Hi, we need a 10 kV indoor vacuum circuit breaker, the fixed kind that is bolted into a switchgear cubicle. The panel builders we supply fit out factories and small substations, and they want one that drops into the cubicles they already make. Plan on 1,200 a year. Ratings: 12 kV highest voltage, 50 Hz, 630 A in 40 °C air without a fan, 20 kA breaking, 50 kA peak, 42 kV for a minute and 75 kV impulse, to IEC 62271-100. It must do open, 0.3 s, close-open, 3 minutes, close-open, and last 10,000 operations.

The cubicle is fixed. Four M12 bolts on 520 x 275 mm hold the breaker from below. The busbars come from behind at 210 mm pitch, centred on the bolts, at 237 and 512 mm above the mounting face. Their ends bear 65 mm behind the rear bolts, are up to 60 mm wide and take two M12, 40 mm apart. The isolator's linkage has two 10 mm pins 657 mm apart and swings them 45° about an axis 483 mm up and 8 mm in front of the front bolts. The breaker must not close while that linkage is turned, and the linkage must stay blocked while the breaker is closed. Keep everything within 750 wide, 650 high and 500 deep without the front cover, and under 120 kg.

Control supply is 220 V, AC or DC, 2 A at most. It must be ready to close again within 15 s, and a fitter must be able to get it ready by hand. With the supply dead it must refuse to close, but a fault must still open it from the panel's 5 A current transformers. We're a normal switchgear works: sheet metal, welding, machining, gear cutting, presses, moulding, resin casting, brazing furnaces, coating and a high-voltage test bay, with outside foundries, forges, platers, heat treaters, spring makers and component dealers.

The designer's answer:

**Where the mechanism can go**

The busbars settle the layout. The lower bars sit at 237 mm, and a terminal wide enough for a 60 mm bar is 64 across, so its lower edge is at 205. I want at least 120 mm of air to earthed metal at 12 kV. A mechanism under the poles would get 85 mm of height, too little for charging springs. So it stands in front, in a case 442 high and 166 deep at the roof. The pole levers reach back under a shelf at 76. That leaves 237 − 32 − 76 = 129 mm of air below the terminals, and 210 − 64 = 146 mm between neighbours.

Each pole is a vertical vacuum interrupter. I could hang it between post insulators on an open frame, but that frame would carry the contact force in bending. A cast epoxy cylinder insulates, carries the force along its wall and holds both copper terminals. Air enters through the shelf and leaves under a vented cap.

The contacts are copper-chromium, 52 across, 11 mm apart when open. Slanted slots drive the arc round the rim. The bellows is 64 long open and 75 closed. Its free length of 70 lies between, so it is never strained by more than 6 mm. The flexible link is 54 x 5 mm of copper foil: 630 A / 270 mm² = 2.3 A/mm².

At 50 kA the current tries to blow the contacts apart. Through one spot of 1 mm radius that is 10⁻⁷ x 50,000² x ln 26, or about 800 N. The contact spring gives 235 N/mm x 7.5 mm = 1,760 N at touch and about 2,430 N after a further 2.9 mm of wipe.

**Thirty-four joules in 23 milliseconds**

Closing loads three contact springs (3 x 2,095 N x 2.9 mm = 18 J) and three opening springs (3 x 310 N x 16.7 mm = 16 J). At the 0.6 m/s I want, 14 mm of travel takes 23 ms, so a magnet acting directly would need about 1.5 kW. The supply gives 440 W. I therefore store the energy. Two closing springs, one at each end of the charging shaft, hold 2 x 660 N x 58.7 mm = 77 J. They can be recharged while the breaker is closed, which the reclosing duty needs.

A 12 rpm gearmotor drives the shaft through a 3:1 chain. The shaft's peak of 45 N m is 15 N m at the motor, which is rated 25. A worm with a 32-tooth wheel drives the same chain by hand.

The springs turn a cam, which works the main shaft through a rocker. I shape the cam's rise to the springs' torque, so that a greased linkage can't stall as the contacts meet. The spare energy carries the cranks past the bottom. A freewheel in a slipping brake collar then lets them sink back slowly.

**Holding it closed and letting go**

The main shaft turns 52° and tips each pole lever 15°. A plain linkage of that ratio would leave 3 x 155 N m x 15.2/52 = 136 N m on the shaft. I use toggles instead: a 45 mm arm and a 62 mm link that stop 14° short of straight. About 37 N m is left, still enough to open by itself.

That puts about 1,010 N on the latch roller. On a half-shaft of 12 mm, friction alone would take 0.15 x 1,010 x 6 = 0.9 N m, or 29 N at the trip coil's 31 mm lever. The coil has 14 N where it meets the lever. So the roller rests on a strut, the strut on a pawl, and the pawl's tail puts only about 130 N on the half-shaft. Tripping then takes about 7 N. An oil damper catches the main shaft once the contacts are 7 mm apart.

For the isolator, a bar along the roof pushes a rod down 13.6 mm. With the breaker closed, a horn stands 2 mm under the rod's shoe. With the bar turned, a link stands behind the closing plate. A magnet's bolt bars the closing latch whenever control power is missing. Two releases fed by the current transformers work the trip shaft without any supply.

**How it is made**

The case is 4 mm steel, laser cut, folded and welded. It weighs about 40 kg; in 6 mm it would weigh 60 and use up the mass limit. Welding pulls bearing seats out of line, so the main and charging shafts' bosses are bored in the welded case, and shims take up the bays' widths.

At 3,600 a year, cylinders and drive rods earn pressure-gelation moulds. Their cores must draw, so the flat inside the cylinder only widens upward. Caps, stem guides, flags and board tray are injection moulded with draft. The pole arms and pole links, 7,200 of each, are blanked. The pole levers are some 210 long and stay on the laser, as do brackets and plates that need one or two a breaker. The common link pins are cold headed; the two odd lengths are turned. Cam, pawls and latch are milled from flat bar and case-hardened. The worm box is gravity die cast and the brake collar sand cast, both with machined seats. The interrupters are brazed in a vacuum furnace.

I buy the gearmotor, chain, bearings, freewheel, damper, lockout magnet, switches and rail terminals.

Assembly starts with the welded, bored and coated case. Bearings, damper, trip latch and pole levers go in, then the main shaft is threaded through its arms from the side. The poles are built on the bench with their contact springs already loaded, bolted to the shelf and pinned to the levers. Rocker, closing latch, releases, charging shaft, drive and closing springs follow, then switches, flags, interlock, board and loom. Shims under the pole feet set gap and wipe.

**Check against the brief**

- Interfaces: met. The bolts are on 520 x 275 mm. The bars bear at 210 mm pitch, 237 and 512 mm up, and 440 − 375 = 65 mm behind the rear bolts. The linkage's pins are 657 mm apart, its axis 483 mm up and 100 − 92 = 8 mm in front.
- Size: met. It is 676 wide over the interlock bar, 580 high, and about 450 deep from the flags to the earthing bolt, against 750, 650 and 500.
- Mass: about 100 kg estimated, to be weighed.
- Ready within 15 s: met. 188° x 3 / 72° per second = 7.8 s.
- By hand: met, in 188/360 x 3 x 32 = 50 turns.
- Supply: the motor runs at 0.32 A and each shunt coil takes 0.43 A. With the lockout's 0.02 A that makes 1.2 A at once, within the 2 A. Each load has a bridge rectifier in its circuit, for AC or DC. The motor's starting peak is to be tested.
- Interlock: missed in the first 5° or so, which the linkage turns before the horn blocks it or the link bars closing; met beyond. Both clearances must shrink until the breaker closes only with the isolator's blades fully home, and then keeps them there; the angle that allows has to be measured on the cubicle's isolator.
- Dead supply: refusing to close is met, by the magnet's bolt: it stops the latch after 0.7 mm, and the latch laps its roller by 2.5. Opening on a fault is missed for the middle phase: the releases watch the outer two only, and an earth fault on the middle phase alone would not open it. On the outer phases it is to be tested; the releases push 11 N against the 7 needed. The panel's protection relay must bridge them until a fault, and work without control supply; the panel builders have yet to confirm that. The middle phase needs a release of its own and a current transformer in the panel. With the trip coil that makes four solenoids 32 mm wide, or 128 mm, where the bracket has 121 between its ears, so their bay must be widened by at least 7 mm, and its partitions, shafts and bearings laid out anew.
- 630 A at 40 °C: to be tested. At an estimated 50 µΩ a pole it loses 630² x 50 µΩ = 20 W.
- 20 kA, 50 kA peak, 42 kV, 75 kV and the duty cycle: to be tested.
- 10,000 operations: missed until the closing and strut springs are stronger, as a linkage that runs dry may not shut fully; then to be tested.

I know of four weak spots. The closing springs exceed load and friction by only about a fifth, so a dry linkage will show first there. It could stop with the contacts barely touching, and burn them: the springs must be made stronger until a dry linkage still shuts fully on test. A greased one then hits the latch harder and leaves the strut less time to snap back, so the strut's own spring must be strengthened too, until a greased linkage still latches every time. The linkage lands on the latch with an estimated 3 kN, which bends the 12 mm hold shaft by 0.5 mm at some 500 MPa. Stronger closing springs raise both, so the shaft's bending and fatigue must be worked out anew before release, and the shaft thickened if it fails. The strut may still be 3° aside when the roller returns, and it holds only to 4°. The pole foot screws are reached through the base, so changing a pole means lifting the breaker out unless the cubicle floor is open there.

**An unseen fault, a loose interlock, a weak close**

The third release, the tighter interlock and the stronger closing and strut springs are not yet in the model that follows. All three hold up its release for production.

design.py (build123d, millimetres) builds the pieces and their assembly, and ends with product, the parts list, where each made piece names the folder of its shop programs. Its other words: bodies: what moves as one, the first standing still; joins: how the copies of a body hold; joints: a tree, each at 0 in the pose drawn; flexible: thin and springy; stops: copies that meet at the end of a range; loops: pins that close a linkage; couples: gears, screws, belts and cables; followers: pushed along until they touch; springs: their two ends; order: each copy with the way it comes from, and how far; show: about six seconds of the product at work; stands: false if it is held, hung or bolted down; mounted: what a wall, door or bench holds; along: threaded on before the wire is fixed; pushed: stays until it is moved on; yearly: how many are made in a year; spec: the ratings, loads, sizes and flows of such a product; drives: what moves each axis; tools: tool points with their payload; harnesses: wires and cables with their ends, holds and runs, cut to length; fills: oil, gas, sand, potting or vacuum in a vessel, not drawn; tolerances: datums, sizes and fits that matter, by piece. Part 1 of 7:

FILE: design.py
"""Fixed indoor vacuum circuit breaker, 10 kV, 630 A, 20 kA, with a motor-charged spring mechanism.

 The case's front edge is y = 0 and the middle pole x = 0.
Levers and plates are drawn as seen from the right: their own x runs to the rear, their y up, their z along the shafts."""
import math

from build123d import *


UP = (Align.CENTER, Align.CENTER, Align.MIN)
DOWN = (Align.CENTER, Align.CENTER, Align.MAX)
ORIGIN = Vector(0, 0)
LEFT, RIGHT, FRONT, REAR, BELOW, ABOVE = (-1, 0, 0), (1, 0, 0), (0, -1, 0), (0, 1, 0), (0, 0, -1), (0, 0, 1)


def polar(radius, angle):
    return Vector(radius, 0).rotate(Axis.Z, angle)


def heading(way):
    return math.degrees(math.atan2(way.Y, way.X))


def turned(point, angle, centre=ORIGIN):
    return centre + (point - centre).rotate(Axis.Z, angle)


def meet(a, from_a, b, from_b, side):
    """The point at these distances from a and b, left (1) or right (-1) of the way from a to b."""
    span = (b - a).length
    return a + polar(from_a, heading(b - a) + side * math.degrees(math.acos((span**2 + from_a**2 - from_b**2) / (2 * span * from_a))))


# ---- Case
PLATE, BEND = 4, 4
EDGE_BREAK, FINGER_HOLE = 0.3, 10  # on cut edges that a hand meets, and on open holes from this size
PLAY = 0.05  # comes off every shaft and pin that runs
TIGHT = 0.04  # goes on to every made shaft that is pressed in
SNUG = 0.03  # comes off a reamed hole into which a dowel is pressed; a wrapped bush is itself so much larger than its seat
TRACK, CUP = 0.01, 0.02  # come off a hardened shaft on which needles run (h6), and off the seat of a drawn cup or ball bearing (N6)
EASE = 0.03  # goes on to a bore that runs on such a shaft, and on to the seat of a wrapped bush that does
EDGE = 0.4  # chamfer on turned ends and bores
PITCH = {3: 0.5, 4: 0.7, 5: 0.8, 6: 1, 8: 1.25, 10: 1.5, 12: 1.75}  # metric coarse threads
WIDTH, ROOF, PAD, LIP = 588, 442, 4, 21
FLOOR = PAD + PLATE
BACK, KINK, SHELF_FRONT, SHELF, DEPTH = 166, 230, 224, 76, 427  # depths
HOOD = [(0, ROOF), (BACK, ROOF), (BACK, KINK), (SHELF_FRONT, SHELF), (DEPTH, SHELF), (DEPTH, FLOOR)]
WALL_X = 285  # inner face of a side wall
PARTITION_X = P1, P2, P3, P4 = -181, -49, 45, 177  # left faces
MOUNTS = [(x, y) for x in (-260, 260) for y in (100, 375)]  # four M12 on 520 x 275
COVER_SCREWS = [(-276, 16), (276, 16)]
LIFTING_HOLES = [(144, 412), (144, 368), (400, 42)]  # in front of the centre of gravity and behind it; a shackle clears the board's tray
JIG_HOLE = 6  # the welding jig pegs the latch's lugs from its mandrels in the shafts' holes
LOOM_HOLE, LOOM_EXIT = Vector(125, 415), (-113, 128)
ROOF_GROMMET, TRUNK_GROMMET, BRANCH_GROMMET = (30, 26), (26, 20), (22, 16)  # hole, bore
TIES_A = [Vector(140, 260), Vector(128, 194), Vector(90, 105)]  # bridges for cable ties in three partitions
TIES_C, TIES_D = [Vector(120, 350), Vector(120, 285)], [Vector(140, 350), Vector(124, 250), Vector(88, 130)]
TIES_ROOF = [Vector(140, 25), Vector(140, 80)]  # y and x: two more keep the signal wires behind the interlock's link
EARTH_AT = (105, 40)  # x and z on the rear apron
SERRATED = {3: (6, 3.2, 0.4), 4: (8, 4.3, 0.5), 5: (10, 5.3, 0.6), 6: (11, 6.4, 0.7)}  # DIN 6798 A, pressed flat; they bite through the coat and earth what they fix
RING_TERMINAL_T = 0.8
CLINCH_NUTS = {5: (6.4, 8.7, 2), 6: (8.7, 11, 4)}  # hole, across, high

# ---- Poles
POLE_PITCH, POLE_Y = 210, 315
POLE_X = (-POLE_PITCH, 0, POLE_PITCH)
POLE_TOP, CAP_TOP, CAP_RIM, CAP_PEG = 568, 580, 563, 557
POLE_FOOT_R, POLE_TOP_R, POLE_RIB, POLE_RIB_WIDE = 76, 73, 79, 35
FOOT_SHIM = (25, 11, 1.5)  # side, slot, thickness: slotted packs under the feet set gap and wipe from outside, with the pole in place
POLE_FOOT = SHELF + FOOT_SHIM[2]
POLE_BORE = [(48, POLE_FOOT), (45, 164), (49, 164), (51, 112), (64, 112), (65.5, POLE_TOP)]  # a collar inside the foot makes 245 mm of creepage to the shelf
CAP_WALL, CAP_HIGH, CAP_EAR, CAP_VENT, CAP_VENT_HIGH = 2, CAP_TOP - POLE_TOP, -20, (4, 58), 7.4
CAP_INSIDE = [(POLE_TOP_R + r, z) for r, z in ((1.6, CAP_EAR), (1.5, -16.6), (0.4, -14.4), (0.2, 0), (-2.4, 0), (-2.6, CAP_HIGH - CAP_WALL))]  # a ramp inside each ear rides over its peg
CAP_NOTCH = (-POLE_RIB_WIDE / 2 - 6, POLE_RIB_WIDE / 2 + 6), (-POLE_RIB, -60), (CAP_EAR, CAP_RIM - POLE_TOP + 2)  # over the cylinder's rib
FOOT_SCREWS = [(x, y) for x in (-54, 54) for y in (-35, 35)]
STAY_Z, INSERT_D, INSERT_LONG = 380, 18, 24
TERMINAL_Z = LOWER_TERMINAL, UPPER_TERMINAL = 237, 237 + 275
SEAT_FACES = LOWER_FACE, UPPER_FACE = 56, 58  # from the pole's axis
TERMINAL_FACE, TERMINAL_SINK, BAR_HOLES, TERMINAL_R, SEAT_PAD_D, SEAT_PAD_T = 125, 14, 40, 26, 50, 1  # the seats bear on copper only, by their round pads
# The terminals lie flush in two lands of a flat in the bore. It only widens upward, so the core draws.
POLE_FLAT = [(55, SHELF), *[(y, z + side * (TERMINAL_R + 1)) for y, z in zip(SEAT_FACES, TERMINAL_Z) for side in (-1, 1)], (58.3, POLE_TOP)]
TERMINAL_SCREW_X, TERMINAL_HOLE, TERMINAL_WELL = (-16, 16), 11, 24  # two M10 clamp a seat with 50 kN; the contact force takes 20 kN of it
TERMINAL = [(TERMINAL_R, 93), (30, 95), (32, 98), (32, TERMINAL_FACE - 1.5), (30.5, TERMINAL_FACE)]
BAR_HOLE_DEEP, INSERT_HOLE_DEEP, FIXED_STEM_HOLE, MOVING_STEM_HOLE = 22, 19, 35, 27
SEAT_WIDE, SEAT_FRONT, SEAT_BACK, SEAT_FINS = 56, -36, 32, (-36, -21.5, 17)
GAP, WIPE = 11, 3
STEM_D, STEM_END, CONTACT_Z, CONTACT_D, CONTACT_T = 25, 210, 375, 52, 7
BOTTLE_Z, END_CAP_HIGH, END_CAP_T, END_CAP_HOLE, ENVELOPE_LONG, ENVELOPE_R, ENVELOPE_WALL = 281, 20, 1, 34, 150, 44, 6
ENVELOPE_Z = BOTTLE_Z + END_CAP_HIGH
BOTTLE_TOP = ENVELOPE_Z + ENVELOPE_LONG + END_CAP_HIGH
BELLOWS_Z, BELLOWS_LONG, BELLOWS = BOTTLE_Z + END_CAP_T, 64, dict(outer=48, inner=36, ply=0.15, folds=20, free_length=70)  # free near the middle of its stroke
CONTACT_SLOTS, CONTACT_SLOT_WIDE, CONTACT_SLOT_OFF, CONTACT_PEG = 4, 3, 14, 10
SHIELD_SEAT, SHIELD_T = 79, 1  # top of the rib inside the envelope
END_CAP = [(END_CAP_HOLE / 2, END_CAP_T), (33, END_CAP_T), (33, END_CAP_HIGH), (ENVELOPE_R, END_CAP_HIGH)], END_CAP_T, 3  # inside, sheet, corners
SHIELD_R, SHIELD_BEAD_Z, SHIELD_BEAD = 32, -9.2, 2.4  # 1 clear of the rib as fired, and 0.3 of its chamfer: it grows freely in the furnace
VAPOUR_SHIELD = [(29.5, -25), (SHIELD_R, -25), (SHIELD_R, SHIELD_T), (36, SHIELD_T), (36, 37)], SHIELD_T, 1
BELLOWS_SHIELD = [(STEM_D / 2, 0), (26, 0), (26, 22)], SHIELD_T, 3
KEYWAY_WIDE, KEYWAY_DEEP, KEYWAY_END = 5, 2, 100
GUIDE_FOOT, GUIDE_FLANGE, GUIDE_TOP, GUIDE_HOLE, GUIDE_ROOT = -12, 4, 26, 32, 1
UPPER_SEAT_Z, UPPER_SEAT_T, LOWER_SEAT_Z, LOWER_SEAT_T = 485, 18, 263, 14
CLAMP_Z, CLAMP_T, CLAMP_WIDE, CLAMP_SCREW_Y, STRAP_T, STRAP_WIDE = 212, 20, 54, 19, 5, 54
STRAP_SCREWS, STRAP_BOW, CLAMP_DEEP, CLAMP_Y, CLAMP_SLIT = [(-18, -14), (18, -14)], 23, 50, 3, 2  # shut, the loop bulges 4 mm and still clears the bore by 3
LINK_WASHER, STEM_WASHER, TERMINAL_WASHER = (18, 8.4, 2), (29, 13, 3), (23, 10.5, 2.5)  # DIN 6796, drawn pressed flat
CONTACT_SPRING = dict(wire=7, outer=38, active_coils=3.5, free_length=59.5)  # 1760 N at touch, 2430 N shut
PIN_SLOT, PIN_SLOT_R = 11.2, 5  # room for the arc of the lever's pin
KEEPER_Z, KEEPER_WASHER, KEEPER_NUT, SADDLE_PLAY = 14, (24, 13, 2.5), (18, 6, 12), 0.15  # washer and nut keep the spring loaded on its stud, and the lever's pin goes in freely
SPRING_SEAT_Z, CONTACT_SPRING_LONG, ROD_TOP = 45, 52, 188
STUD_Z = SPRING_SEAT_Z + CONTACT_SPRING_LONG
ROD_ANCHOR = [(11, 0), (11, 6), (8.5, 8), (8.5, 12), (11, 14), (11, 19), (8, 22)]  # the end of a stud in the resin

# ---- Main shaft and pole linkage
MAIN, MAIN_HALF, MAIN_CLIP = Vector(130, 130), 244, 235
MAIN_SWING, MAIN_LIFT, MAIN_STOP = 52, 54, 56  # latched; on top of the cam, so that the latch can drop in; at the stop lug
MAIN_SHIM, MOTOR_SHIM, RELEASE_SHIM = (40, 28.1, 1), (12, 6.1, 1), (10, 5.1, 1)  # DIN 988, picked from 0.1 to 2 thick to take up plate, coat and weld
END_SHIM_T, END_SHIM_WALL, END_PLAY = 2, 3, 0.2  # a DIN 988 pack, picked from 0 to 4 thick, lies under the clip at each end of a shaft that spans welded plates
SPLINE_MODULE, SPLINE_TEETH, SPLINE_ANGLE, SPLINE_D, SPLINE_BORE, SLEEVE_D = 1, 26, 25, 28, 24, 32
BOSS_D, BOSS_BORE, BOSS_LONG, COLLAR_T, COLLAR_GAP = 48, 36, 20, 3, 0.4
MAIN_BOSS_X = (P1 - 2, P2 - 14, P3 - 2, P4 - 14)
ARM, ARM_ANGLE, LINK, LEVER_FRONT = 45, 207.5, 62, 137  # shut, arm and link stay 14 degrees short of straight: the springs open them with 37 N m
ARM_X, LINK_X, EYE_R, PIN_D = 13, 8.5, 11, 10  # inner faces of a pair of arms and of links
HUB_SEAT, SMALL_PIN_D = 18, 5
PIN_GRIP, SHORT_GRIP, LONG_GRIP, PIN_ROOT, PIN_HEAD_GAP = 34.5, 25.6, 37.5, 0.5, 0.3  # the heads stand off on the radius at their root
PIVOT, PIVOT_D, LUG_X, LUG_T, HUB_HALF = Vector(262, 32), 14, 21, 6, 20.7
PIVOT_SEAT = PIVOT_D + 0.1  # reamed before welding; lugs and partitions are welded on mandrels
KNEE = MAIN + polar(ARM, ARM_ANGLE)
TOE, TOE_SHUT, TOE_STOPPED = (meet(turned(KNEE, swing, MAIN), LINK, PIVOT, LEVER_FRONT, -1) for swing in (0, MAIN_SWING, MAIN_STOP))
LEVER_SWING, LEVER_STOP = ((heading(toe - PIVOT) - heading(TOE - PIVOT)) % 360 for toe in (TOE_SHUT, TOE_STOPPED))
HEEL = PIVOT + polar(POLE_Y - PIVOT.X, -LEVER_SWING / 2)
OPENING_PIN = PIVOT + turned(Vector(64, 4), heading(TOE - PIVOT))
SLOPE = heading(Vector(SHELF_FRONT - BACK, SHELF - KINK))
HOOK_BRACKET = Vector(BACK, KINK) + polar(58, SLOPE) + polar(PLATE, SLOPE - 90)
HOOK_SCREWS, HOOK_BRACKET_T, HOOK_WAY, HOOK_HOLE_D = (10, 25), 3, 250, 8
HOOK_HOLE = turned(Vector(16, -HOOK_BRACKET_T / 2), HOOK_WAY)
OPENING_WAY = heading(HOOK_BRACKET + HOOK_HOLE - OPENING_PIN)
OPENING_SPRING = dict(wire=3.8, outer=24, active_coils=18, free_length=114)  # 190 N open, 430 N shut, with 970 MPa in the hooks
OPENING_FOOT = OPENING_PIN - polar((PIN_D + OPENING_SPRING["wire"]) / 2, OPENING_WAY)
OPENING_LONG = round((HOOK_BRACKET + HOOK_HOLE - OPENING_FOOT).length - 0.2, 1)
DAMPER_X, DAMPER_HIGH, DAMPER_STROKE, NOSE, NOSE_R = -98, 76, 8, polar(53, -20), 9  # the contacts are 7 mm apart before the nose meets the damper
DAMPER_Y, DAMPER_TOP = MAIN.X + NOSE.X, MAIN.Y + NOSE.Y - NOSE_R
SHUT_STOP = MAIN + turned(NOSE, MAIN_STOP) + Vector(0, NOSE_R)
DAMPER_FOOT, DAMPER_SCREWS = 6, [(x, y) for x in (-16, 16) for y in (-16, 16)]
DAMPER_SIDE, DAMPER_PAD_DEEP, DAMPER_PAD_T, DAMPER_SHIM_T, DAMPER_SHIMS = 44, 60, 10, 1, 2  # none to four shims set the open stop, so that the roller clears the cam by 1
DAMPER_Z = FLOOR + DAMPER_PAD_T + DAMPER_SHIMS * DAMPER_SHIM_T

# ---- Charging shaft, cam and closing springs
CAMSHAFT, CAMSHAFT_D, CHARGED = Vector(70, 268), 20, 188
SPRING_X, CRANK_X, CRANK_T, CRANK = (0, 226), (26, 185), 15, 30
ANCHOR, ANCHOR_GAP, ANCHOR_SPACER = Vector(20, 20), 11, 3.8
SPRING_WAY = heading(CAMSHAFT - ANCHOR)
CRANK_PIN = CAMSHAFT - polar(CRANK, SPRING_WAY)
COIL_WIRE, COIL_R, COIL_TURNS, END_TURNS, END_PITCH = 7, 21.5, 18, 3, 10
COIL_TENSION, COIL_STRETCH = 220, 0.5  # newtons wound into the close turns; fitted length over the free one
COIL_LONG = COIL_TURNS * COIL_WIRE + 2 * END_TURNS * END_PITCH + COIL_STRETCH
COIL_START, HANGER_T = ((CRANK_PIN - ANCHOR).length - COIL_LONG) / 2, 3
EYE_BORE, EYE_RING, EYE_D, EYE_WIDE = 12, 17.1, 28, 8  # 6001
EYE_CHEEK_D, EYE_CHEEK_T, EYE_CHEEK_LAND = 34, 1.5, 0.3
EYE_GRIP = EYE_WIDE / 2 + EYE_CHEEK_T
CAM_BOSS_X, CAM_BOSS_LONG, CAM_BOSS_D, CAM_WASHER_X = (P3 - 3.5, P4 - 9.5), (10, 17), 38, (61, 165)
NEEDLE_D, NEEDLE_LONG = 26, 10  # HK2010
FREEWHEEL_D, FREEWHEEL_LONG, FREEWHEEL_SEAT, RACE_T = 28, 6.3, 7, 9  # a sprag freewheel beside the left bearing
RACE_X, RACE_ARM, RACE_CORNER = CAM_WASHER_X[0] - RACE_T, Vector(22, -22), 0.5
RACE_BOSS_D, RACE_BOSS_LONG, RACE_WASHER = 12, 9, (16, 8.4, 1.6)
# A collar grips the freewheel's race. Its disc springs are set to about 1500 N, so that the race slips backward at 22 N m
RACE_D, BRAKE_R, BRAKE_OFF, BRAKE_SLIT, BRAKE_LUG = 36, 20.5, Vector(1, 0), 2, Vector(36, 10)
BRAKE_SCREW_Y, BRAKE_HOLE_DEEP, BRAKE_WASHER, BRAKE_DISCS = 29, 14, (13, 6.4, 1.5), (12.5, 6.2, 6.7)
CAM_X, CAM_T, CAM_BASE, ROLLER_R = 92, 12, 20, 12
CAM_MID = CAM_X + CAM_T / 2
# The rise follows the springs' torque, which exceeds the load and its friction all the way: the contacts meet at 0.6 m/s, and the cam can't stall under them.
CAM_RISE, CAM_CREST, CAM_NOSE, CAM_FALL = 124, 252, 277, 0.25
CAM_FLANK = (20.3, 21.2, 22.85, 26.5, 32.4, 36.15, 37.85, 39.55, 41.4, 43.3, 45.15, 46.8, 47.95, 48.85, 49.25)  # radii at even steps
CAM_NEEDLES, STOP_NEEDLES, HOLD_NEEDLES, LATCH_NEEDLES = (14, 10, 12), (12, 8, 10), (14, 10, 10), (16, 12, 10)  # HK1012, HK0810, HN1010, HK1210
ROCKER, ROCKER_ARM, DRIVE_ARM, DRIVE_ANGLE, DRIVE_LINK = Vector(144, 243), 57.5, 32, 146, 93
DRIVE_PIN = MAIN + polar(DRIVE_ARM, DRIVE_ANGLE)
ROLLER, ROLLER_LIFTED, ROLLER_STOPPED = (meet(ROCKER, ROCKER_ARM, turned(DRIVE_PIN, swing, MAIN), DRIVE_LINK, -1) for swing in (0, MAIN_LIFT, MAIN_STOP))
CAM_TOP = (ROLLER_LIFTED - CAMSHAFT).length - ROLLER_R - PLAY
FLAG_CAM_X, FLAG_CAM_R, CARRIER_X, CARRIER_T = 117.5, 52, 149.5, 8
CAMSHAFT_PINS = [(CRANK_X[0] + CRANK_T / 2, SPRING_WAY + 90), (CAM_MID, 125), (CARRIER_X + CARRIER_T / 2, 180), (CRANK_X[1] + CRANK_T / 2, SPRING_WAY + 90)]
FLAG_CAM_PIN, FLAG_CAM_SEAT, CRANK_SEAT, PAWL_SEAT = (111, 90), 25, 14, 9
CAM_PIN_D, LATCH_PIN_D = 5, 3  # spring pins
PAWL, PAWL_X, PAWL_T, PAWL_REACH, PAWL_LIFT, PAWL_SWING = polar(35, 90), 143, 6, 27, 10, 20  # lifted when charged; as its tail passes the pin
RATCHET_R, RATCHET_ROOT, RATCHET_TEETH, RATCHET_SPIGOT, STOP_ROLLER_R = 23, 19, 2, 34, 8  # no tooth catches the pawl as the cranks sink back
RATCHET_BUSH, RATCHET_FLOOR, RATCHET_END, RATCHET_FILLET, RATCHET_CORNER, AXLE_D = 23 + EASE, PAWL_X - 0.5, CARRIER_X - 0.3, 1.6, 0.5, 8
LIFT_PIN, LIFT_PIN_D, LIFT_START = Vector(110, 231), 8, 181.5  # past dead centre the springs run ahead of the ratchet, so the pawl is lifted without load

# ---- Chain, gearmotor and hand drive
CHAIN_X, CHAIN_PITCH, CHAIN_LINKS, CHAIN_ROLLER, CHAIN_CENTRES, TOOTH_WIDE = 132, 12.7, 44, 8.51, 146.5, 7.2  # 08B-1; the centres are 0.3 short of taut
WHEEL_TEETH, PINION_TEETH = 30, 10
WHEEL_R, PINION_R = (CHAIN_PITCH / 2 / math.sin(math.pi / teeth) for teeth in (WHEEL_TEETH, PINION_TEETH))
CHAIN_WAY, CHAIN_LEAN = 256.5, math.degrees(math.asin((WHEEL_R - PINION_R) / CHAIN_CENTRES))
SPROCKET_X = CHAIN_X - TOOTH_WIDE / 2
OUTPUT = CAMSHAFT + polar(CHAIN_CENTRES, CHAIN_WAY)
MOTOR, MOTOR_D, GEARBOX_FACE, OUTPUT_X, MOTOR_TAB_X = Vector(39, 55), 66, 91, 70, 160
MOTOR_TAB_PITCH, TAB_LONG = 16, 7  # push-on tabs 4.8
MOTOR_SCREWS, MOTOR_FOOT, MOTOR_THREAD = [Vector(64, 32), Vector(64, 146), Vector(14, 146)], P3 + PLATE + MOTOR_SHIM[2], 13
WORM_MODULE, WORM_D, WORM_WHEEL_TEETH, WORM_X, WORM_WHEEL_WIDE = 1.5, 20, 32, 159.5, 16
WORM_RISE = (WORM_D + WORM_MODULE * WORM_WHEEL_TEETH) / 2
WORM_LEAD, WORM_ROOT, WORM_TIP, WORM_HALF, WORM_FLANK = math.pi * WORM_MODULE, WORM_D / 2 - 1.25 * WORM_MODULE, WORM_D / 2 + WORM_MODULE, 9, 20
WORM_GROOVE, WORM_END, WORM_SOCKET, WORM_SOCKET_DEEP = 1.3, 40, 6.1, 9  # the groove's width at the root; the socket takes a 6 mm hexagon
WORM_BOX_X, WORM_BOX_HALF, WHEEL_ROOM, WORM_BUSH_D, WORM_TAIL_D, DRIVE_BUSH = 142, 32, 54, 24, 10, 18 + EASE
DRIVE_D, DRIVE_BORE, CLUTCH_D, CLUTCH_LONG, WORM_CLIP = 16, 16 + EASE, 22, 26, WORM_BOX_HALF + 1.6
WORM_BUSH_TIGHT = 0.06  # the aluminium box grows more than the bush when warm
WORM_BOX_SIZE, WORM_BOX_MIDDLE, WORM_BOX_DRAFT, WORM_SPOT_D = (68.4, 86), (0, 11.5), 2, 29  # at the open side
WORM_BOX_SCREWS = [Vector(-26, -25), Vector(26, -25), Vector(0, 48.5)]

# ---- Closing latch, trip latch and releases
LATCH_D, LATCH_FLAT, LEAF_T, LEAF_BEND, STOP_D = 12, 4.5, 2, 3, 6
CLOSE, CLOSE_SWING, CLOSE_PLATE_X, CLOSE_PLATE_WIDE, CLOSE_LATCH_X, CLOSE_LATCH_T = Vector(32, 207), 12, 66, 22, 161, 8
HOUSING_SEAT, HOUSING_FLANGE = 20, LATCH_NEEDLES[2] - PLATE  # the loaded end of each latch shaft runs on needles
FINGER = CAMSHAFT + turned(PAWL, -CHARGED) - CLOSE  # to the stop roller, when charged
# The finger carries 350 N. Its end is curved about a point beside the shaft, so the load draws it home; it takes 0.4 N m and 0.03 J to free the roller
FINGER_LAP, FINGER_BACK, FINGER_DRAW, CLOSE_REST = 2.5, 4, 0.5, Vector(21, 230)
CLOSE_STOP = CLOSE + turned(Vector(22, -FINGER_BACK - STOP_D / 2), heading(FINGER) - CLOSE_SWING)
TRIP, TRIP_SWING, PADDLE_X, TRIP_LEVER_X = Vector(58, 207), 16, (-156, -118), -68
TRIP_STOPS = [TRIP + Vector(-LATCH_FLAT - 2 * LEAF_T - STOP_D / 2, 26), TRIP + turned(Vector(-LATCH_FLAT - LEAF_T + STOP_D / 2, 22), -TRIP_SWING)]
TRIP_PAD_SCREWS, PADDLE_FOOT = [(-2, 17), (1, 30)], Vector(-36, -9)
# Shut, the sector's roller presses 1010 N on the hold strut; the strut hangs on the hold pawl, whose tail presses 130 N on the half shaft: 0.2 N m, or 7 N on a paddle, trips it
HOLD, HOLD_X, HOLD_T, HOLD_BOSS_R, HOLD_SWING, HOLD_RESET = Vector(105, 188), -84.5, 8, 9, 11, 2  # unloaded, the tail stands so many degrees clear of the half shaft
HOLD_D, HOLD_BUSH, HOLD_BUSH_LONG, HORN_SEAT = 12, 14, 12, 15  # the linkage lands on the strut with 3 kN: the shaft gives 0.5, at 500 MPa
HOLD_SEAT, STRUT_BUFFER_R = HOLD_D + 0.1, 10.5
GRIP_RING_D, GRIP_RING_BORE, GRIP_RING_T, GRIP_RING_GAP = 16, 11.6, 1.2, 1.5  # two grip rings keep pawl and horn in place, so the shaft has no notch where it bends
HOLD_HEEL, HOLD_HEEL_R, HOLD_ROLLER_R, HOLD_ROLLER_LONG, STUD_SEAT = Vector(45, 0), 5, 9, 10, 11
STRUT_PIN_D, STRUT_SEAT, STRUT_EYE_R, STRUT_HEAD_R = 8, 7, 7, 8.5
HOLD_ROLLER, HOLD_ROLLER_SHUT = (MAIN + polar(40, 98 + swing) for swing in (0, MAIN_SWING))
STRUT, STRUT_X, STRUT_T, STRUT_LAP, STRUT_DRAW = HOLD + Vector(-5, 18), -91, 6, 5.5, Vector(1.5, 0)  # its foot is curved about a point behind its pin, so the load draws it in
HORN_X, HORN_T, HORN_TIP, HORN_PIN, HORN_SLOT = HOLD_X + HOLD_T + 0.1, 6, polar(56, 98.5), polar(32, 135), 37
HORN_BOSS_R, HOLD_HUB_END = 11, -57
NOTCH_X, NOTCH_WIDE, NOTCH_WAY = HOLD_X + HOLD_T / 2, HOLD_T + 4, heading(HOLD - TRIP) + 20  # it laps the tail by 1.1, and frees it in 10 degrees
CLOSE_FLATS, TRIP_FLATS, LATCH_PIN_WAY = [(CLOSE_PLATE_X, CLOSE_PLATE_WIDE + 0.4)], [(x, 16.4) for x in (*PADDLE_X, TRIP_LEVER_X)], 160
RELEASE_X, RELEASE_Y, RELEASE_TOP, RELEASE_BRACKET_HIGH, RELEASE_BRACKET_T = (*PADDLE_X, -71), 27, 161.5, 38, 3
RELEASE_SCREWS, RELEASE_EARS, RELEASE_EARTH = [Vector(60, 131), Vector(60, 149)], (80, 69), Vector(72, 140)  # depths
LOCKOUT_TIP, LOCKOUT_FINGER_T = Vector(34, 8), 2.5  # the closing lockout lies behind the closing plate
TRIP_FACE, CLOSE_FACE = TRIP.X - LATCH_FLAT - LEAF_T, CLOSE.X - LATCH_FLAT - LOCKOUT_FINGER_T - LEAF_T
LOCKOUT_SIZE, LOCKOUT_BOLT_D, LOCKOUT_STROKE, LOCKOUT_LAP, LOCKOUT_CORE, LOCKOUT_HEAD_T = (40, 26, 20), 8, 6, 3.5, 22, 2
LOCKOUT, LOCKOUT_SCREWS = CLOSE + Vector(40, LOCKOUT_TIP.Y - LOCKOUT_BOLT_D / 2 - 0.7), [Vector(10, -8), Vector(30, 8)]
LEAD_BUSH, LEAD_BUSH_PITCH = (8, 5, 2), 3  # where the lockout magnet's leads come out
CLOSE_COIL = Vector(62, 172)
CATCH, CATCH_X, CATCH_T, CATCH_SWING = Vector(60, 243), 71, 3, 12  # the closing catch lies behind the closing plate
LATCH_SPRING = dict(wire=0.9, radius=12, pitch=2, turns=2, bend=1.8, room=8, leg=3, wound=45)  # wound up by so many degrees as fitted
HOLD_SPRING = dict(wire=2, radius=12, pitch=2.5, turns=3, bend=3.5, room=17, leg=13, wound=50, tail=24)  # 0.62 N m: it draws the pawl's tail back past the half shaft
STRUT_SPRING = dict(wire=1.6, radius=6, pitch=2.1, turns=4, bend=2.6, room=14, leg=3, wound=40, hand=-1)  # 0.31 N m: the strut follows the roller in
PAWL_SPRING = dict(wire=0.7, radius=7, pitch=1.2, turns=2, bend=1.4, room=4.8, leg=1.4, wound=60)
FLAG_SPRING = dict(PAWL_SPRING, hand=-1)
SPRING_HOLE, HOLD_SPRING_HOLE, STRUT_SPRING_HOLE, SMALL_SPRING_HOLE = 1.2, 2.3, 1.8, 1
LATCH_LEGS, HOLD_LEGS, STRUT_LEGS, PAWL_LEGS, FLAG_LEGS = ([Vector(way * s.get("hand", 1) * s["bend"], s["radius"]) for way in (1, -1)]  # left leg, right leg
                                                           for s in (LATCH_SPRING, HOLD_SPRING, STRUT_SPRING, PAWL_SPRING, FLAG_SPRING))
HOLD_SPRING_WAY, STRUT_SPRING_WAY, HOLD_SPRING_TAIL = -60, 175, Vector(4 - HOLD_SPRING["tail"], HOLD_SPRING["radius"])
HOLD_SPRING_TAIL_X = HORN_X + HORN_T + (HOLD_SPRING["room"] + HOLD_SPRING["turns"] * HOLD_SPRING["pitch"]) / 2
HOLD_SPRING_PIN = HOLD + turned(HOLD_SPRING_TAIL + Vector(0, (HOLD_SPRING["wire"] + STOP_D) / 2), HOLD_SPRING_WAY)

# ---- Solenoids: the two overcurrent releases, the trip coil and the closing coil differ only in their windings. Their top is z = 0
YOKE_WIDE, YOKE_LONG, YOKE_FACE, YOKE_BACK, YOKE_T = 32, 63, 19.5, 11.5, 3  # the mounting face looks to -y; face and back are taken from the axis
COIL_HOLES = [(x, z) for z in (-11, -46) for x in (-7.5, 7.5)]
RELEASE_COIL_HOLES = [*COIL_HOLES[:2], (0, -29)]
DIMPLE_R, DIMPLE_PITCH, DIMPLES, DIMPLES_Z = 0.8, 3, (10, 6), -47.5
SOLENOID_STROKE, CORE_D, CORE_FLANGE_D, CORE_FACE, CORE_MOUTH = 23.5, 15, 18, -3, -6.5
FLUX_FOOT, FLUX_FLOOR, FLUX_TOP, FLUX_BORE = -64.5, -61.5, -33, 12.2
STRIKE_PIN_D, STRIKE_PIN_TOP, STRIKE_PIN_SEAT, STRIKE_PIN_TIGHT, STRIKE_PIN_HOLE = 7, 20, 5, 0.025, 11
RESIDUAL_SHIM = (10, 5.1, 0.5)  # the brass shim keeps the plunger from sticking to the core
PLUNGER_D, PLUNGER_TAIL_D, PLUNGER_BUSH_D, PLUNGER_FOOT, PLUNGER_TOP = 11.8, 6, 8, FLUX_FLOOR + 1, CORE_FACE - SOLENOID_STROKE - RESIDUAL_SHIM[2]
PLUNGER_SPRING, PLUNGER_SPRING_LONG = dict(wire=0.45, outer=7.6, active_coils=16, free_length=50), 35.5  # 0.9 N at rest, 2.3 N pulled in
BOBBIN_Z, BOBBIN_LONG, BOBBIN_D, BOBBIN_CHEEK, BOBBIN_RIM, BOBBIN_CORNER, WINDING_D, WRAP_T = YOKE_T - YOKE_LONG, 53.3, 32, 1.5, 1.3, 0.4, (31, 17.2), 0.25
WINDING_Z, WINDING_LONG = BOBBIN_Z + BOBBIN_CHEEK, BOBBIN_LONG - 2 * BOBBIN_CHEEK
LEAD_PITCH, LEAD_Y, LEAD_POST_D, LEAD_POST_LONG, SOLDER_PIN_D, SOLDER_PIN_LONG = 6, 13.3, 3.2, 5.5, 1.2, 10
LEAD_POSTS, SOLDER_PIN_Z = [(side * LEAD_PITCH / 2, LEAD_Y) for side in (-1, 1)], WINDING_Z - SOLDER_PIN_LONG
SOLDER_PINS = [Pos(x, y, SOLDER_PIN_Z - BOBBIN_Z) for x, y in LEAD_POSTS]
SHUNT_WINDING = dict(turns=8700, wire=0.17, amps=0.43)  # 510 ohms, 95 W for 60 ms; as the pin meets its lever it pulls 14 N on 220 V and 9.5 N at 65%, and 30 N or more 4 mm further on
OVERCURRENT_WINDING = dict(turns=570, wire=0.67, amps=5)  # 2.1 ohms, 11 N at the paddle, 0.25 J a stroke; the protection relay bridges it until a fault

# ---- Flags, counter and switches
FLAG, FLAG_D, FLAG_CRANK, FLAG_CRANK_X, THIN_LINK_T, SMALL_CRANK_T = Vector(60, 365), 8, polar(32, 20), CAM_MID - ARM_X - PLATE, 2.5, 8
FLAG_LINK_X, FLAG_LINK_ARM = FLAG_CRANK_X - 3, 30
FLAG_LINK_PIN = ROCKER + polar(FLAG_LINK_ARM, heading(ROLLER - ROCKER))
FLAG_WIDE, CHARGE_FLAG_X, CHARGE_HUB_X, FLAG_TAIL = 46, 84.5, 89.5, polar(50, 272)
FLAG_TAIL_UP = meet(FLAG, FLAG_TAIL.length, CAMSHAFT, FLAG_CAM_R + 3, 1)
CHARGE_FLAG_SWING = heading(FLAG_TAIL_UP - FLAG) - heading(FLAG_TAIL)
FLAG_WALL, FLAG_HUB_R, FLAG_BORE, FLAG_DRAFT, CHARGE_WEB_X, CHARGE_HUB_END, FLAG_SPRING_WAY = 2.6, 7, 8.2, 0.6, 106, P4 - FLAG_SPRING["room"], 35
STRIKER_X, STRIKER_WIDE, STRIKER_SCREW_X, STRIKER_SEAT, STRIKER_T, STRIKER_PAD = 133, 41, (138, 161), Vector(-16, -1), 1.5, 3.4
STRIKER_TOP, STRIKER_SLOT = 8.6, 4.8
FLAG_STOP = FLAG + Vector(12.5, STRIKER_TOP - STRIKER_T - STOP_D / 2)
SWITCH_T, SWITCH_HOLES, SWITCH_PLUNGER = 10.3, [Vector(-11.1, 5.15), Vector(11.1, -5.15)], Vector(6.3, 10.75)  # V3 microswitch
LIMIT_SWITCH, LIMIT_SWITCH_X = Vector(74.3, 387.9), [P4 - SWITCH_T * (k + 1) for k in range(4)]
SWITCH_PRESS = 1.8
LOCKOUT_SWITCH = LOCKOUT + Vector(LOCKOUT_SIZE[0] + LOCKOUT_HEAD_T + LOCKOUT_STROKE - SWITCH_PRESS, 0) - turned(SWITCH_PLUNGER, 90)
COUNTER, COUNTER_BACK, COUNTER_LEVER_WAY, COUNTER_SCREW_X = Vector(10, 300), 24, 62, (-8, 11)
COUNTER_PEG = COUNTER + turned(Vector(27, 4.5), COUNTER_LEVER_WAY)
COUNTER_BRACKET_SCREWS = [Vector(37, 306), Vector(37, 316)]
AUX, AUX_CRANK, AUX_CRANK_X, AUX_LINK_X, AUX_WAFERS, AUX_PITCH, AUX_SHAFT_D = Vector(55, 317), polar(23, 139), -201, -192.5, 8, 7.5, 8
AUX_SCREWS = [Vector(-17, 22), Vector(-17, -22), Vector(17, 22), Vector(17, -22)]
AUX_TAB_Z, AUX_TAB_Y = [9 + AUX_PITCH * (k + 0.5) for k in range(AUX_WAFERS)], -15
TRAY, TRAY_SIZE, BOARD_SIZE = Vector(70, 317), (110, 190, 15), (100, 164, 1.6)
TRAY_SCREWS = [Vector(y, z) for y in (-40, 10) for z in (-88, 88)]
BOARD_SCREWS = [Vector(y, z) for y in (-45, 22) for z in (-77, 77)]
BOARD_POSTS = [Vector(47, z) for z in (-60, -20, 20, 60)]  # they take the screwdriver's push on the terminals
# A and B are a circuit's supply, ON comes back from its switches, and P and N are its load.
UPPER_PINS = "CLOSE_A CLOSE_A PUMP READY CHARGED CHARGED POWERED POWERED CLOSE_ON CLOSE_P CLOSE_B CLOSE_N LOCK_A LOCK_A".split()
LOWER_PINS = "LOCK_ON LOCK_P LOCK_B LOCK_N MOTOR_A MOTOR_A MOTOR_ON MOTOR_P MOTOR_B MOTOR_N TRIP_A TRIP_A TRIP_ON TRIP_P TRIP_B TRIP_N".split()
HEADERS = [(Vector(42, 41.5), UPPER_PINS), (Vector(42, -38.5), LOWER_PINS)]
HEADER_PITCH, HEADER_DEEP, HEADER_HIGH, HEADER_PIN, HEADER_HOLE = 5.08, 12, 13, 1.1, 1.3
PIN_STRIP = (3, 1.5, 6)  # the bar's width and height, and the pins' height
FERRULE_D, FERRULE_LONG, FERRULE_COLLAR, MARKER_LONG = 1.7, 6, 6, 19

# ---- Interlock and terminal strip
BAR, BAR_D, BAR_HALF, BAR_FLAT, BAR_SWING = Vector(92, 483), 10, 338, 3.5, 45
TAB_WIDE, TAB_T, TAB_WAY, TAB_SLOT = 19, 3, 135, 6.6
BAR_LUGS, BAR_LUG_T, BAR_LUG_SCREWS = [(-282, 1), (-120, -1), (254, -1)], 4, [(15, -9), (15, 9)]  # x, and the way its foot points
PUSH_ROD, PUSH_ROD_TOP, SHOE_Z, SHOE_HIGH, GUIDE_Z, GUIDE_T = (-69, 78), 534, 245, 26, 305, 3
PUSH_ROD_D, ROD_POST_D, ROD_POST_Z, ROD_BUSH, ROD_BUSH_LONG = 6, 11, (434, 476), 8, 8  # inside the spring, a post bears the rod just under the tab
ROD_WASHER, SHOE_PIN, SHOE_PIN_D, SHOE_PIN_DEEP = (15, 6.4, 1.2), Vector(0, 6.5), 3, 9  # behind the rod, a pin keeps the shoe square to its switch
TAB_X = (-BAR_HALF + TAB_WIDE / 2, BAR_HALF - TAB_WIDE / 2, PUSH_ROD[0])
BAR_FLATS = [(x, TAB_WIDE + 0.4) for x in TAB_X]
BEAD_R, BEAD_TOP, BEAD_FOOT, SHOE_WIDE, SHOE_T, SHOE_RAMP = 5.5, 4.3, 3.5, 18, 20, 2.5
BEAD_SINK = math.sqrt(BEAD_R**2 - (TAB_SLOT / 2) ** 2)
BEAD_Z = [BAR.Y + BAR.X - PUSH_ROD[1] + off * math.sqrt(2) for off in (BAR_FLAT - BEAD_SINK, BAR_FLAT + TAB_T + BEAD_SINK)]
PUSH_ROD_TRAVEL = BEAD_Z[0] - (BAR.Y + BAR_FLAT - BEAD_SINK)
PUSH_ROD_THREADS = [(SHOE_Z + SHOE_HIGH - 12, SHOE_Z + SHOE_HIGH + 2), (PUSH_ROD_TOP, round(BEAD_Z[0] - 6))]  # from each end
INTERLOCK_SPRING, INTERLOCK_SPRING_LONG = dict(wire=1.2, outer=14, active_coils=12, free_length=65), BEAD_Z[0] - BEAD_FOOT - ROD_WASHER[2] - ROOF
GUIDE_SCREWS, GUIDE_HOLES = [Vector(68, 293), Vector(79, 293)], (PUSH_ROD_D + 0.1, SHOE_PIN_D + 0.2)
LOCK_SWITCH, LOCK_SPACER = Vector(96.95, 260.5), 10
LOCK_SWITCH_X = P2 - LOCK_SPACER - SWITCH_T
# A crank on the bar lifts a link, whose nose then stands behind an ear of the closing plate: neither coil nor button can close
BAR_CRANK, BAR_CRANK_X, BLOCK_LINK_X, BLOCK_LINK_R = polar(24, -BAR_SWING / 2), 42, 50.5, 5
BAR_PIN, BLOCK_LIFT = (BAR_CRANK_X + SMALL_CRANK_T / 2, heading(BAR_CRANK) + 90), -2 * BAR_CRANK.Y
BLOCK_GUIDE, BLOCK_KNEES, BLOCK_NOSE, BLOCK_GAP = Vector(41, 250), (445, 272), (218, 233), 0.6  # knees and nose: heights
BLOCK_SLOT, CLOSE_EAR = ((49.5, 54), (89, 123)), (5.5, 8)  # the slot in the roof; the ear's width and height
SHOULDER_D, SHOULDER_LONG, SHOULDER_THREAD = 5.5, 5, 6  # DIN 923 M4
RAIL_Y, RAIL_HIGH, STRIP_X, BLOCKS, BLOCK_PITCH, END_STOP = 35, 7.5, -50, 58, 5.5, 5
STRIP_TRAY_X, STRIP_TRAY_T, STRIP_TRAY_LIP = (-61, 267), 1.5, 17
RAIL_Z = ROOF + STRIP_TRAY_T
RAIL_SCREW_X = (-30, 106, 242)


# ======================================================================== Shapes that many pieces share
def across(x, at=ORIGIN, angle=0):
    """The place of a piece whose own z runs along the shafts."""
    way = polar(1, angle)
    return Location(Plane((x, at.X, at.Y), x_dir=(0, way.X, way.Y), z_dir=RIGHT))


def facing(point, way):
    """The place of a screw whose head looks that way."""
    return Location(Plane(tuple(point), z_dir=tuple(way)))


def spot(x, at):
    return [x, at.X, at.Y]


def outline(*corners):
    """A face bounded by tangents round circles (centre, radius), anticlockwise; a negative radius is a hollow corner."""
    circles = [(Vector(centre), radius) for centre, radius in corners]
    pairs = list(zip(circles, circles[1:] + circles[:1]))
    normals = [heading(b - a) - math.degrees(math.acos((ra - rb) / (b - a).length)) for (a, ra), (b, rb) in pairs]
    with BuildSketch() as face:
        with BuildLine():
            for k, ((a, ra), (b, rb)) in enumerate(pairs):
                start, end = normals[k - 1], normals[k]
                if ra:
                    half = (end - start) % 360 / 2 if ra > 0 else -((start - end) % 360) / 2
                    ThreePointArc(a + polar(ra, start), a + polar(ra, start + half), a + polar(ra, end))
                Line(a + polar(ra, end), b + polar(rb, end))
        make_face()
    return face.sketch


def blended(face, hollow, sharp=0.5):
    """The face with its hollow corners rounded for the cutter, and its sharp ones for the quench."""
    with BuildSketch() as blend:
        add(face)
        for corner in [Vector(v) for v in face.vertices()]:
            inside = sum(face.face().is_inside(corner + polar(0.1, angle)) for angle in range(0, 360, 5)) * 5
            if abs(inside - 180) > 5:
                fillet(blend.vertices().sort_by_distance(corner)[0], hollow if inside > 180 else sharp)
    return blend.sketch


def beside(points, offset):
    """The corners of a line that runs at this distance to the right of the given one."""
    points = [Vector(p) for p in points]
    normals = [polar(1, heading(b - a) - 90) for a, b in zip(points, points[1:])]
    return [p + (m + n) * (offset / (1 + m.dot(n))) for p, m, n in zip(points, normals[:1] + normals, normals + normals[-1:])]


def folded(points, thickness, radius):
    """The section of bent sheet that lies to the right of the line through these points."""
    near, far = beside(points, 0), beside(points, thickness)
    with BuildSketch() as section:
        Polygon(*far, *near[::-1], align=None)
        for k in range(1, len(near) - 1):
            turns_left = (near[k] - near[k - 1]).cross(near[k + 1] - near[k]).Z > 0
            for corner, inside in ((near[k], turns_left), (far[k], not turns_left)):
                fillet(section.vertices().sort_by_distance(corner)[0], radius if inside else radius + thickness)
    return section.sketch


def deburred(sheet, thickness=PLATE, holes_from=FINGER_HOLE):
    """The sheet with its cut edges broken on both sides."""
    with BuildPart() as piece:
        add(sheet)
        narrow = piece.faces().filter_by(lambda face: face.area < thickness * face.outer_wire().length / 2)
        cuts = narrow.filter_by(lambda face: any(math.isclose(edge.length, thickness) for edge in face.edges()))
        skin = (piece.faces() - cuts).edges()
        chamfer([edge for edge in cuts.edges() if edge in skin and not (edge.is_closed and 2 * edge.radius < holes_from)], EDGE_BREAK)
    return piece.part


def plate(face, thickness, holes=()):
    """A flat piece with round holes (centre, diameter)."""
    with BuildPart() as piece:
        with BuildSketch():
            add(face)
            for centre, diameter in holes:
                with Locations(centre):
                    Circle(diameter / 2, mode=Mode.SUBTRACT)
        extrude(amount=thickness)
    return piece.part


def lathed(*profile, bore=0, lead=0, rounds=()):
    """A round piece from its outside (radius, z), rising; lead chamfers the bore, and rounds lists (corner's number, radius)."""
    with BuildPart() as piece:
        with BuildSketch(Plane.XZ) as section:
            Polygon((bore / 2, profile[0][1]), *profile, (bore / 2, profile[-1][1]), align=None)
            if lead:
                chamfer(section.vertices().group_by(Axis.X)[0], lead)
            for k, radius in rounds:
                fillet(section.vertices().sort_by_distance(profile[k])[0], radius)
        revolve(axis=Axis.Z)
    return piece.part


def drawn(points, thickness, radius):
    """A round cup of sheet, from its inside."""
    with BuildPart() as piece:
        with BuildSketch(Plane.XZ):
            add(folded(points, thickness, radius))
        revolve(axis=Axis.Z)
    return piece.part


def tube(outside, bore, length):
    with BuildPart() as piece:
        Cylinder(outside / 2, length, align=UP)
        Cylinder(bore / 2, length, align=UP, mode=Mode.SUBTRACT)
    return piece.part


def ring(outside, bore, length):
    """A turned tube with chamfered edges."""
    r = outside / 2
    return lathed((r - EDGE, 0), (r, EDGE), (r, length - EDGE), (r - EDGE, length), bore=bore, lead=EDGE)


def coil(spring, length):
    return tube(spring["outer"], spring["outer"] - 2 * spring["wire"], length)


def block(x, y, z):
    """A box between these limits."""
    return Solid.make_box(x[1] - x[0], y[1] - y[0], z[1] - z[0], Plane((x[0], y[0], z[0])))


E_CLIPS = {5: (4, 9, 0.7), 6: (4, 9, 0.7), 8: (6, 12, 0.7), 10: (8, 16, 1), 12: (10, 20, 1.2), 14: (12, 23, 1.3)}  # shaft: groove, outside, thickness


def groove(diameter, z, play=PLAY):
    """The corners of a DIN 6799 groove that begins at z."""
    root, _, thick = E_CLIPS[diameter]
    r = (diameter - play) / 2
    return [(r, z), (root / 2, z), (root / 2, z + thick + 0.1), (r, z + thick + 0.1)]


def end_clips(diameter, left, right):
    """Where the grooves begin on a shaft that is shimmed to these two faces."""
    return left - END_SHIM_T - END_PLAY - E_CLIPS[diameter][2], right + END_SHIM_T + END_PLAY


def shaft(diameter, start, end, clips, play=PLAY):
    r = (diameter - play) / 2
    return lathed((r - 0.5, start), (r, start + 0.5), *(p for z in clips for p in groove(diameter, z, play)), (r, end - 0.5), (r - 0.5, end))


def headed_pin(diameter, grip, root=0):
    r, head = (diameter - PLAY) / 2, diameter / 2 + 2
    return lathed((head - EDGE, -2), (head, EDGE - 2), (head, 0), (r, 0), *groove(diameter, grip), (r, grip + 2.5), (r - 0.5, grip + 3), rounds=[(3, root)] if root else [])


def toothed(module, teeth, pressure, root, tip, backlash=0, first=0):
    """The section of involute teeth between two radii; first is the direction of a tooth."""
    pitch_r, pressure, step = module * teeth / 2, math.radians(pressure), 360 / teeth

    def flank(r, middle, side):
        roll = math.acos(min(pitch_r * math.cos(pressure) / r, 1))
        half = (math.pi * module / 2 - backlash) / (2 * pitch_r) + math.tan(pressure) - pressure - math.tan(roll) + roll
        return polar(r, middle + side * math.degrees(half))

    with BuildSketch() as face:
        with BuildLine():
            for middle in (first + k * step for k in range(teeth)):
                rising, falling = ([flank(r, middle, side) for r in (root, pitch_r, tip)[::-side]] for side in (-1, 1))
                ThreePointArc(*rising)
                Line(rising[-1], falling[0])
                ThreePointArc(*falling)
                Line(falling[-1], flank(root, middle + step, -1))
        make_face()
    return face.sketch


def spline_hole():
    return toothed(SPLINE_MODULE, SPLINE_TEETH, SPLINE_ANGLE, SPLINE_BORE / 2, SPLINE_D / 2 + PLAY)


def splined(face, thickness, holes=()):
    with BuildPart() as piece:
        add(plate(face, thickness, holes))
        extrude(spline_hole(), amount=thickness, mode=Mode.SUBTRACT)
    return piece.part


def torsion_spring(wire, radius, pitch, turns, bend, room, leg, tail=0, hand=1, **_):
    """A coil between two faces, z = 0 and room, with a leg bent into a hole of each, or a straight tail in place of the second.

    Seen from above, a right-hand coil turns the first face anticlockwise, a left-hand coil the second.
    """
    low, high = (room - turns * pitch) / 2, (room + turns * pitch) / 2
    with BuildPart() as spring:
        with BuildLine():
            Line((bend, radius, -leg), (bend, radius, low - bend))
            TangentArc((bend, radius, low - bend), (0, radius, low), tangent=ABOVE)
            for start in range(0, 360 * turns, 90):
                ThreePointArc(*[polar(radius, 90 + angle) + Vector(0, 0, low + pitch * angle / 360) for angle in (start, start + 45, start + 90)])
            if tail:
                Line((0, radius, high), (-tail, radius, high))
            else:
                TangentArc((0, radius, high), (-bend, radius, high + bend), tangent=LEFT)
                Line((-bend, radius, high + bend), (-bend, radius, room + leg))
        with BuildSketch(Plane((bend, radius, -leg))):
            Circle(wire / 2)
        sweep()
        if hand < 0:
            mirror(about=Plane.YZ, mode=Mode.REPLACE)
    return spring.part

# ======================================================================== Case
def make_base_plate():
    with BuildPart() as base:
        with BuildSketch(Plane.YZ):
            add(folded([(DEPTH, PAD), (0, PAD), (0, LIP)], PLATE, BEND))
        extrude(amount=WIDTH / 2, both=True)
        with BuildSketch():
            with Locations(*[(x, 0) for x in SPRING_X]):
                Rectangle(30, 18)  # the lip is cut away at the spring anchors
            with Locations(*MOUNTS):
                Circle(10.1)
            with Locations(*[(DAMPER_X + x, DAMPER_Y + y) for x, y in DAMPER_SCREWS]):
                Circle(2.75)
            with Locations(*[(x, POLE_Y) for x in POLE_X]):  # ways in to the rod pins and foot screws
                RectangleRounded(128, 36, 6)
                with Locations(*FOOT_SCREWS):
                    Circle(11)
        extrude(amount=LIP, mode=Mode.SUBTRACT)
        with Locations(*[facing((x, 0, z), FRONT) for x, z in COVER_SCREWS]):
            Hole(2, PLATE)  # M4, for the front cover
    return base.part


def on_slope(x, up, off=0):
    """A place on the inside of the sloping back, so far up from the bend of a spring bracket."""
    inward = polar(1, SLOPE - 90)
    return facing(spot(x, HOOK_BRACKET - polar(up, SLOPE) + inward * off), spot(0, inward))


def make_hood():
    """Roof, back, pole shelf and rear apron in one sheet."""
    with BuildPart() as hood:
        with BuildSketch(Plane.YZ):
            add(folded(HOOD, PLATE, BEND))
        extrude(amount=WIDTH / 2, both=True)
        with BuildSketch(Plane.XY.offset(ROOF)):
            with Locations(LOOM_EXIT):
                Circle(ROOF_GROMMET[0] / 2)
            with Locations(PUSH_ROD):
                Circle(ROD_POST_D / 2 + 0.1)
            for p, d in bridges(TIES_ROOF):
                with Locations((p.Y, p.X)):
                    Circle(d / 2)
            with Locations(*[(x, RAIL_Y) for x in RAIL_SCREW_X]):
                Circle(2)
            with Locations(*[(x + way * u, BAR.X + v) for x, way in BAR_LUGS for u, v in BAR_LUG_SCREWS]):
                Circle(2.25)
        with BuildSketch(Plane.XY.offset(SHELF)):
            with Locations(*[(x, POLE_Y) for x in POLE_X]):
                Circle(45)
                with Locations(*FOOT_SCREWS):
                    Circle(5.5)
        extrude(amount=-PLATE, mode=Mode.SUBTRACT)
        with BuildSketch(Plane.XZ.offset(-BACK)):
            with Locations(*[(x, STAY_Z) for x in POLE_X]):
                SlotCenterToCenter(2 * FOOT_SHIM[2], 11, rotation=90)  # the stays follow the shims
        extrude(amount=PLATE, mode=Mode.SUBTRACT)
        add(block(*BLOCK_SLOT, (ROOF - PLATE, ROOF)), mode=Mode.SUBTRACT)
        with Locations(facing((EARTH_AT[0], DEPTH, EARTH_AT[1]), REAR)):
            Hole(10.1, PLATE)
        with Locations(*[on_slope(x, up) for x in POLE_X for up in HOOK_SCREWS]):
            Hole(CLINCH_NUTS[6][0] / 2, PLATE + 1)
    return hood.part


def wall_face(depth):
    """The room under the hood, as far back as depth, with its corners cut clear of the bends."""
    with BuildSketch() as wall:
        inside = beside(HOOD, PLATE)
        Polygon((PLATE, FLOOR), *inside[:0:-1], (PLATE, ROOF - PLATE), align=None)
        chamfer([wall.vertices().sort_by_distance(corner)[0] for corner in (Vector(PLATE, FLOOR), inside[1], inside[4])], BEND + 1)
        fillet([wall.vertices().sort_by_distance(corner)[0] for corner in inside[2:4]], BEND + PLATE)
        Rectangle(depth, ROOF, align=Align.MIN, mode=Mode.INTERSECT)
    return wall.sketch


def side_wall(holes):
    return plate(wall_face(DEPTH), PLATE, [(MAIN, 42), (PIVOT, 16), *[(p, 18) for p in LIFTING_HOLES], *holes])


def make_left_wall():
    return side_wall([(TRIP, 14), (HOLD, 14), *[(TRAY + p, 3.4) for p in TRAY_SCREWS]])  # the shafts go in by these holes


def make_right_wall():
    return side_wall([(CAMSHAFT, 34), (ROCKER, 16), (CLOSE, 14), (FLAG, 10)])  # the boring bar and the shafts go in by these holes


def partition(holes):
    return plate(wall_face(SHELF_FRONT - 10), PLATE, [(MAIN, BOSS_D + 0.2), *holes])


def bridges(points):
    return [(p + Vector(side * 5, 0), 5.5) for p in points for side in (-1, 1)]


BUSH_SEAT, STOP_SEAT, LIFT_SEAT = 14 + EASE, STOP_D - SNUG, LIFT_PIN_D - SNUG
BAY_2_HOLES = [(HOLD, HOLD_SEAT), *[(p, 5.5) for p in RELEASE_SCREWS]]
BAY_4_HOLES = [(CAMSHAFT, CAM_BOSS_D + 0.2), (ROCKER, PIVOT_SEAT)]
LOCK_SWITCH_SCREWS, LOCKOUT_SWITCH_SCREWS = ([switch + turned(p, 90) for p in SWITCH_HOLES] for switch in (LOCK_SWITCH, LOCKOUT_SWITCH))
LIMIT_SWITCH_SCREWS = [LIMIT_SWITCH + p for p in SWITCH_HOLES]
CLOSE_COIL_SCREWS = [CLOSE_COIL + Vector(-z, x) for x, z in COIL_HOLES]
BONDING_SCREW, BONDING_HOLE = Vector(125, 385), Vector(125, 426)


def make_partition_a():
    return partition([*BAY_2_HOLES, (TRIP, BUSH_SEAT), (LOOM_HOLE, TRUNK_GROMMET[0]), *bridges(TIES_A), (AUX, 13), *[(AUX + p, 4.5) for p in AUX_SCREWS], (RELEASE_EARTH, 4)])


def make_partition_b():
    return partition([*BAY_2_HOLES, (TRIP, HOUSING_SEAT), (LOOM_HOLE, BRANCH_GROMMET[0]), (FLAG, FLAG_BORE), (TRIP + LATCH_LEGS[1], SPRING_HOLE),
                      *[(p, STOP_SEAT) for p in (*TRIP_STOPS, HOLD_SPRING_PIN)], *[(p, 4) for p in GUIDE_SCREWS + COUNTER_BRACKET_SCREWS], *[(p, 3) for p in LOCK_SWITCH_SCREWS]])
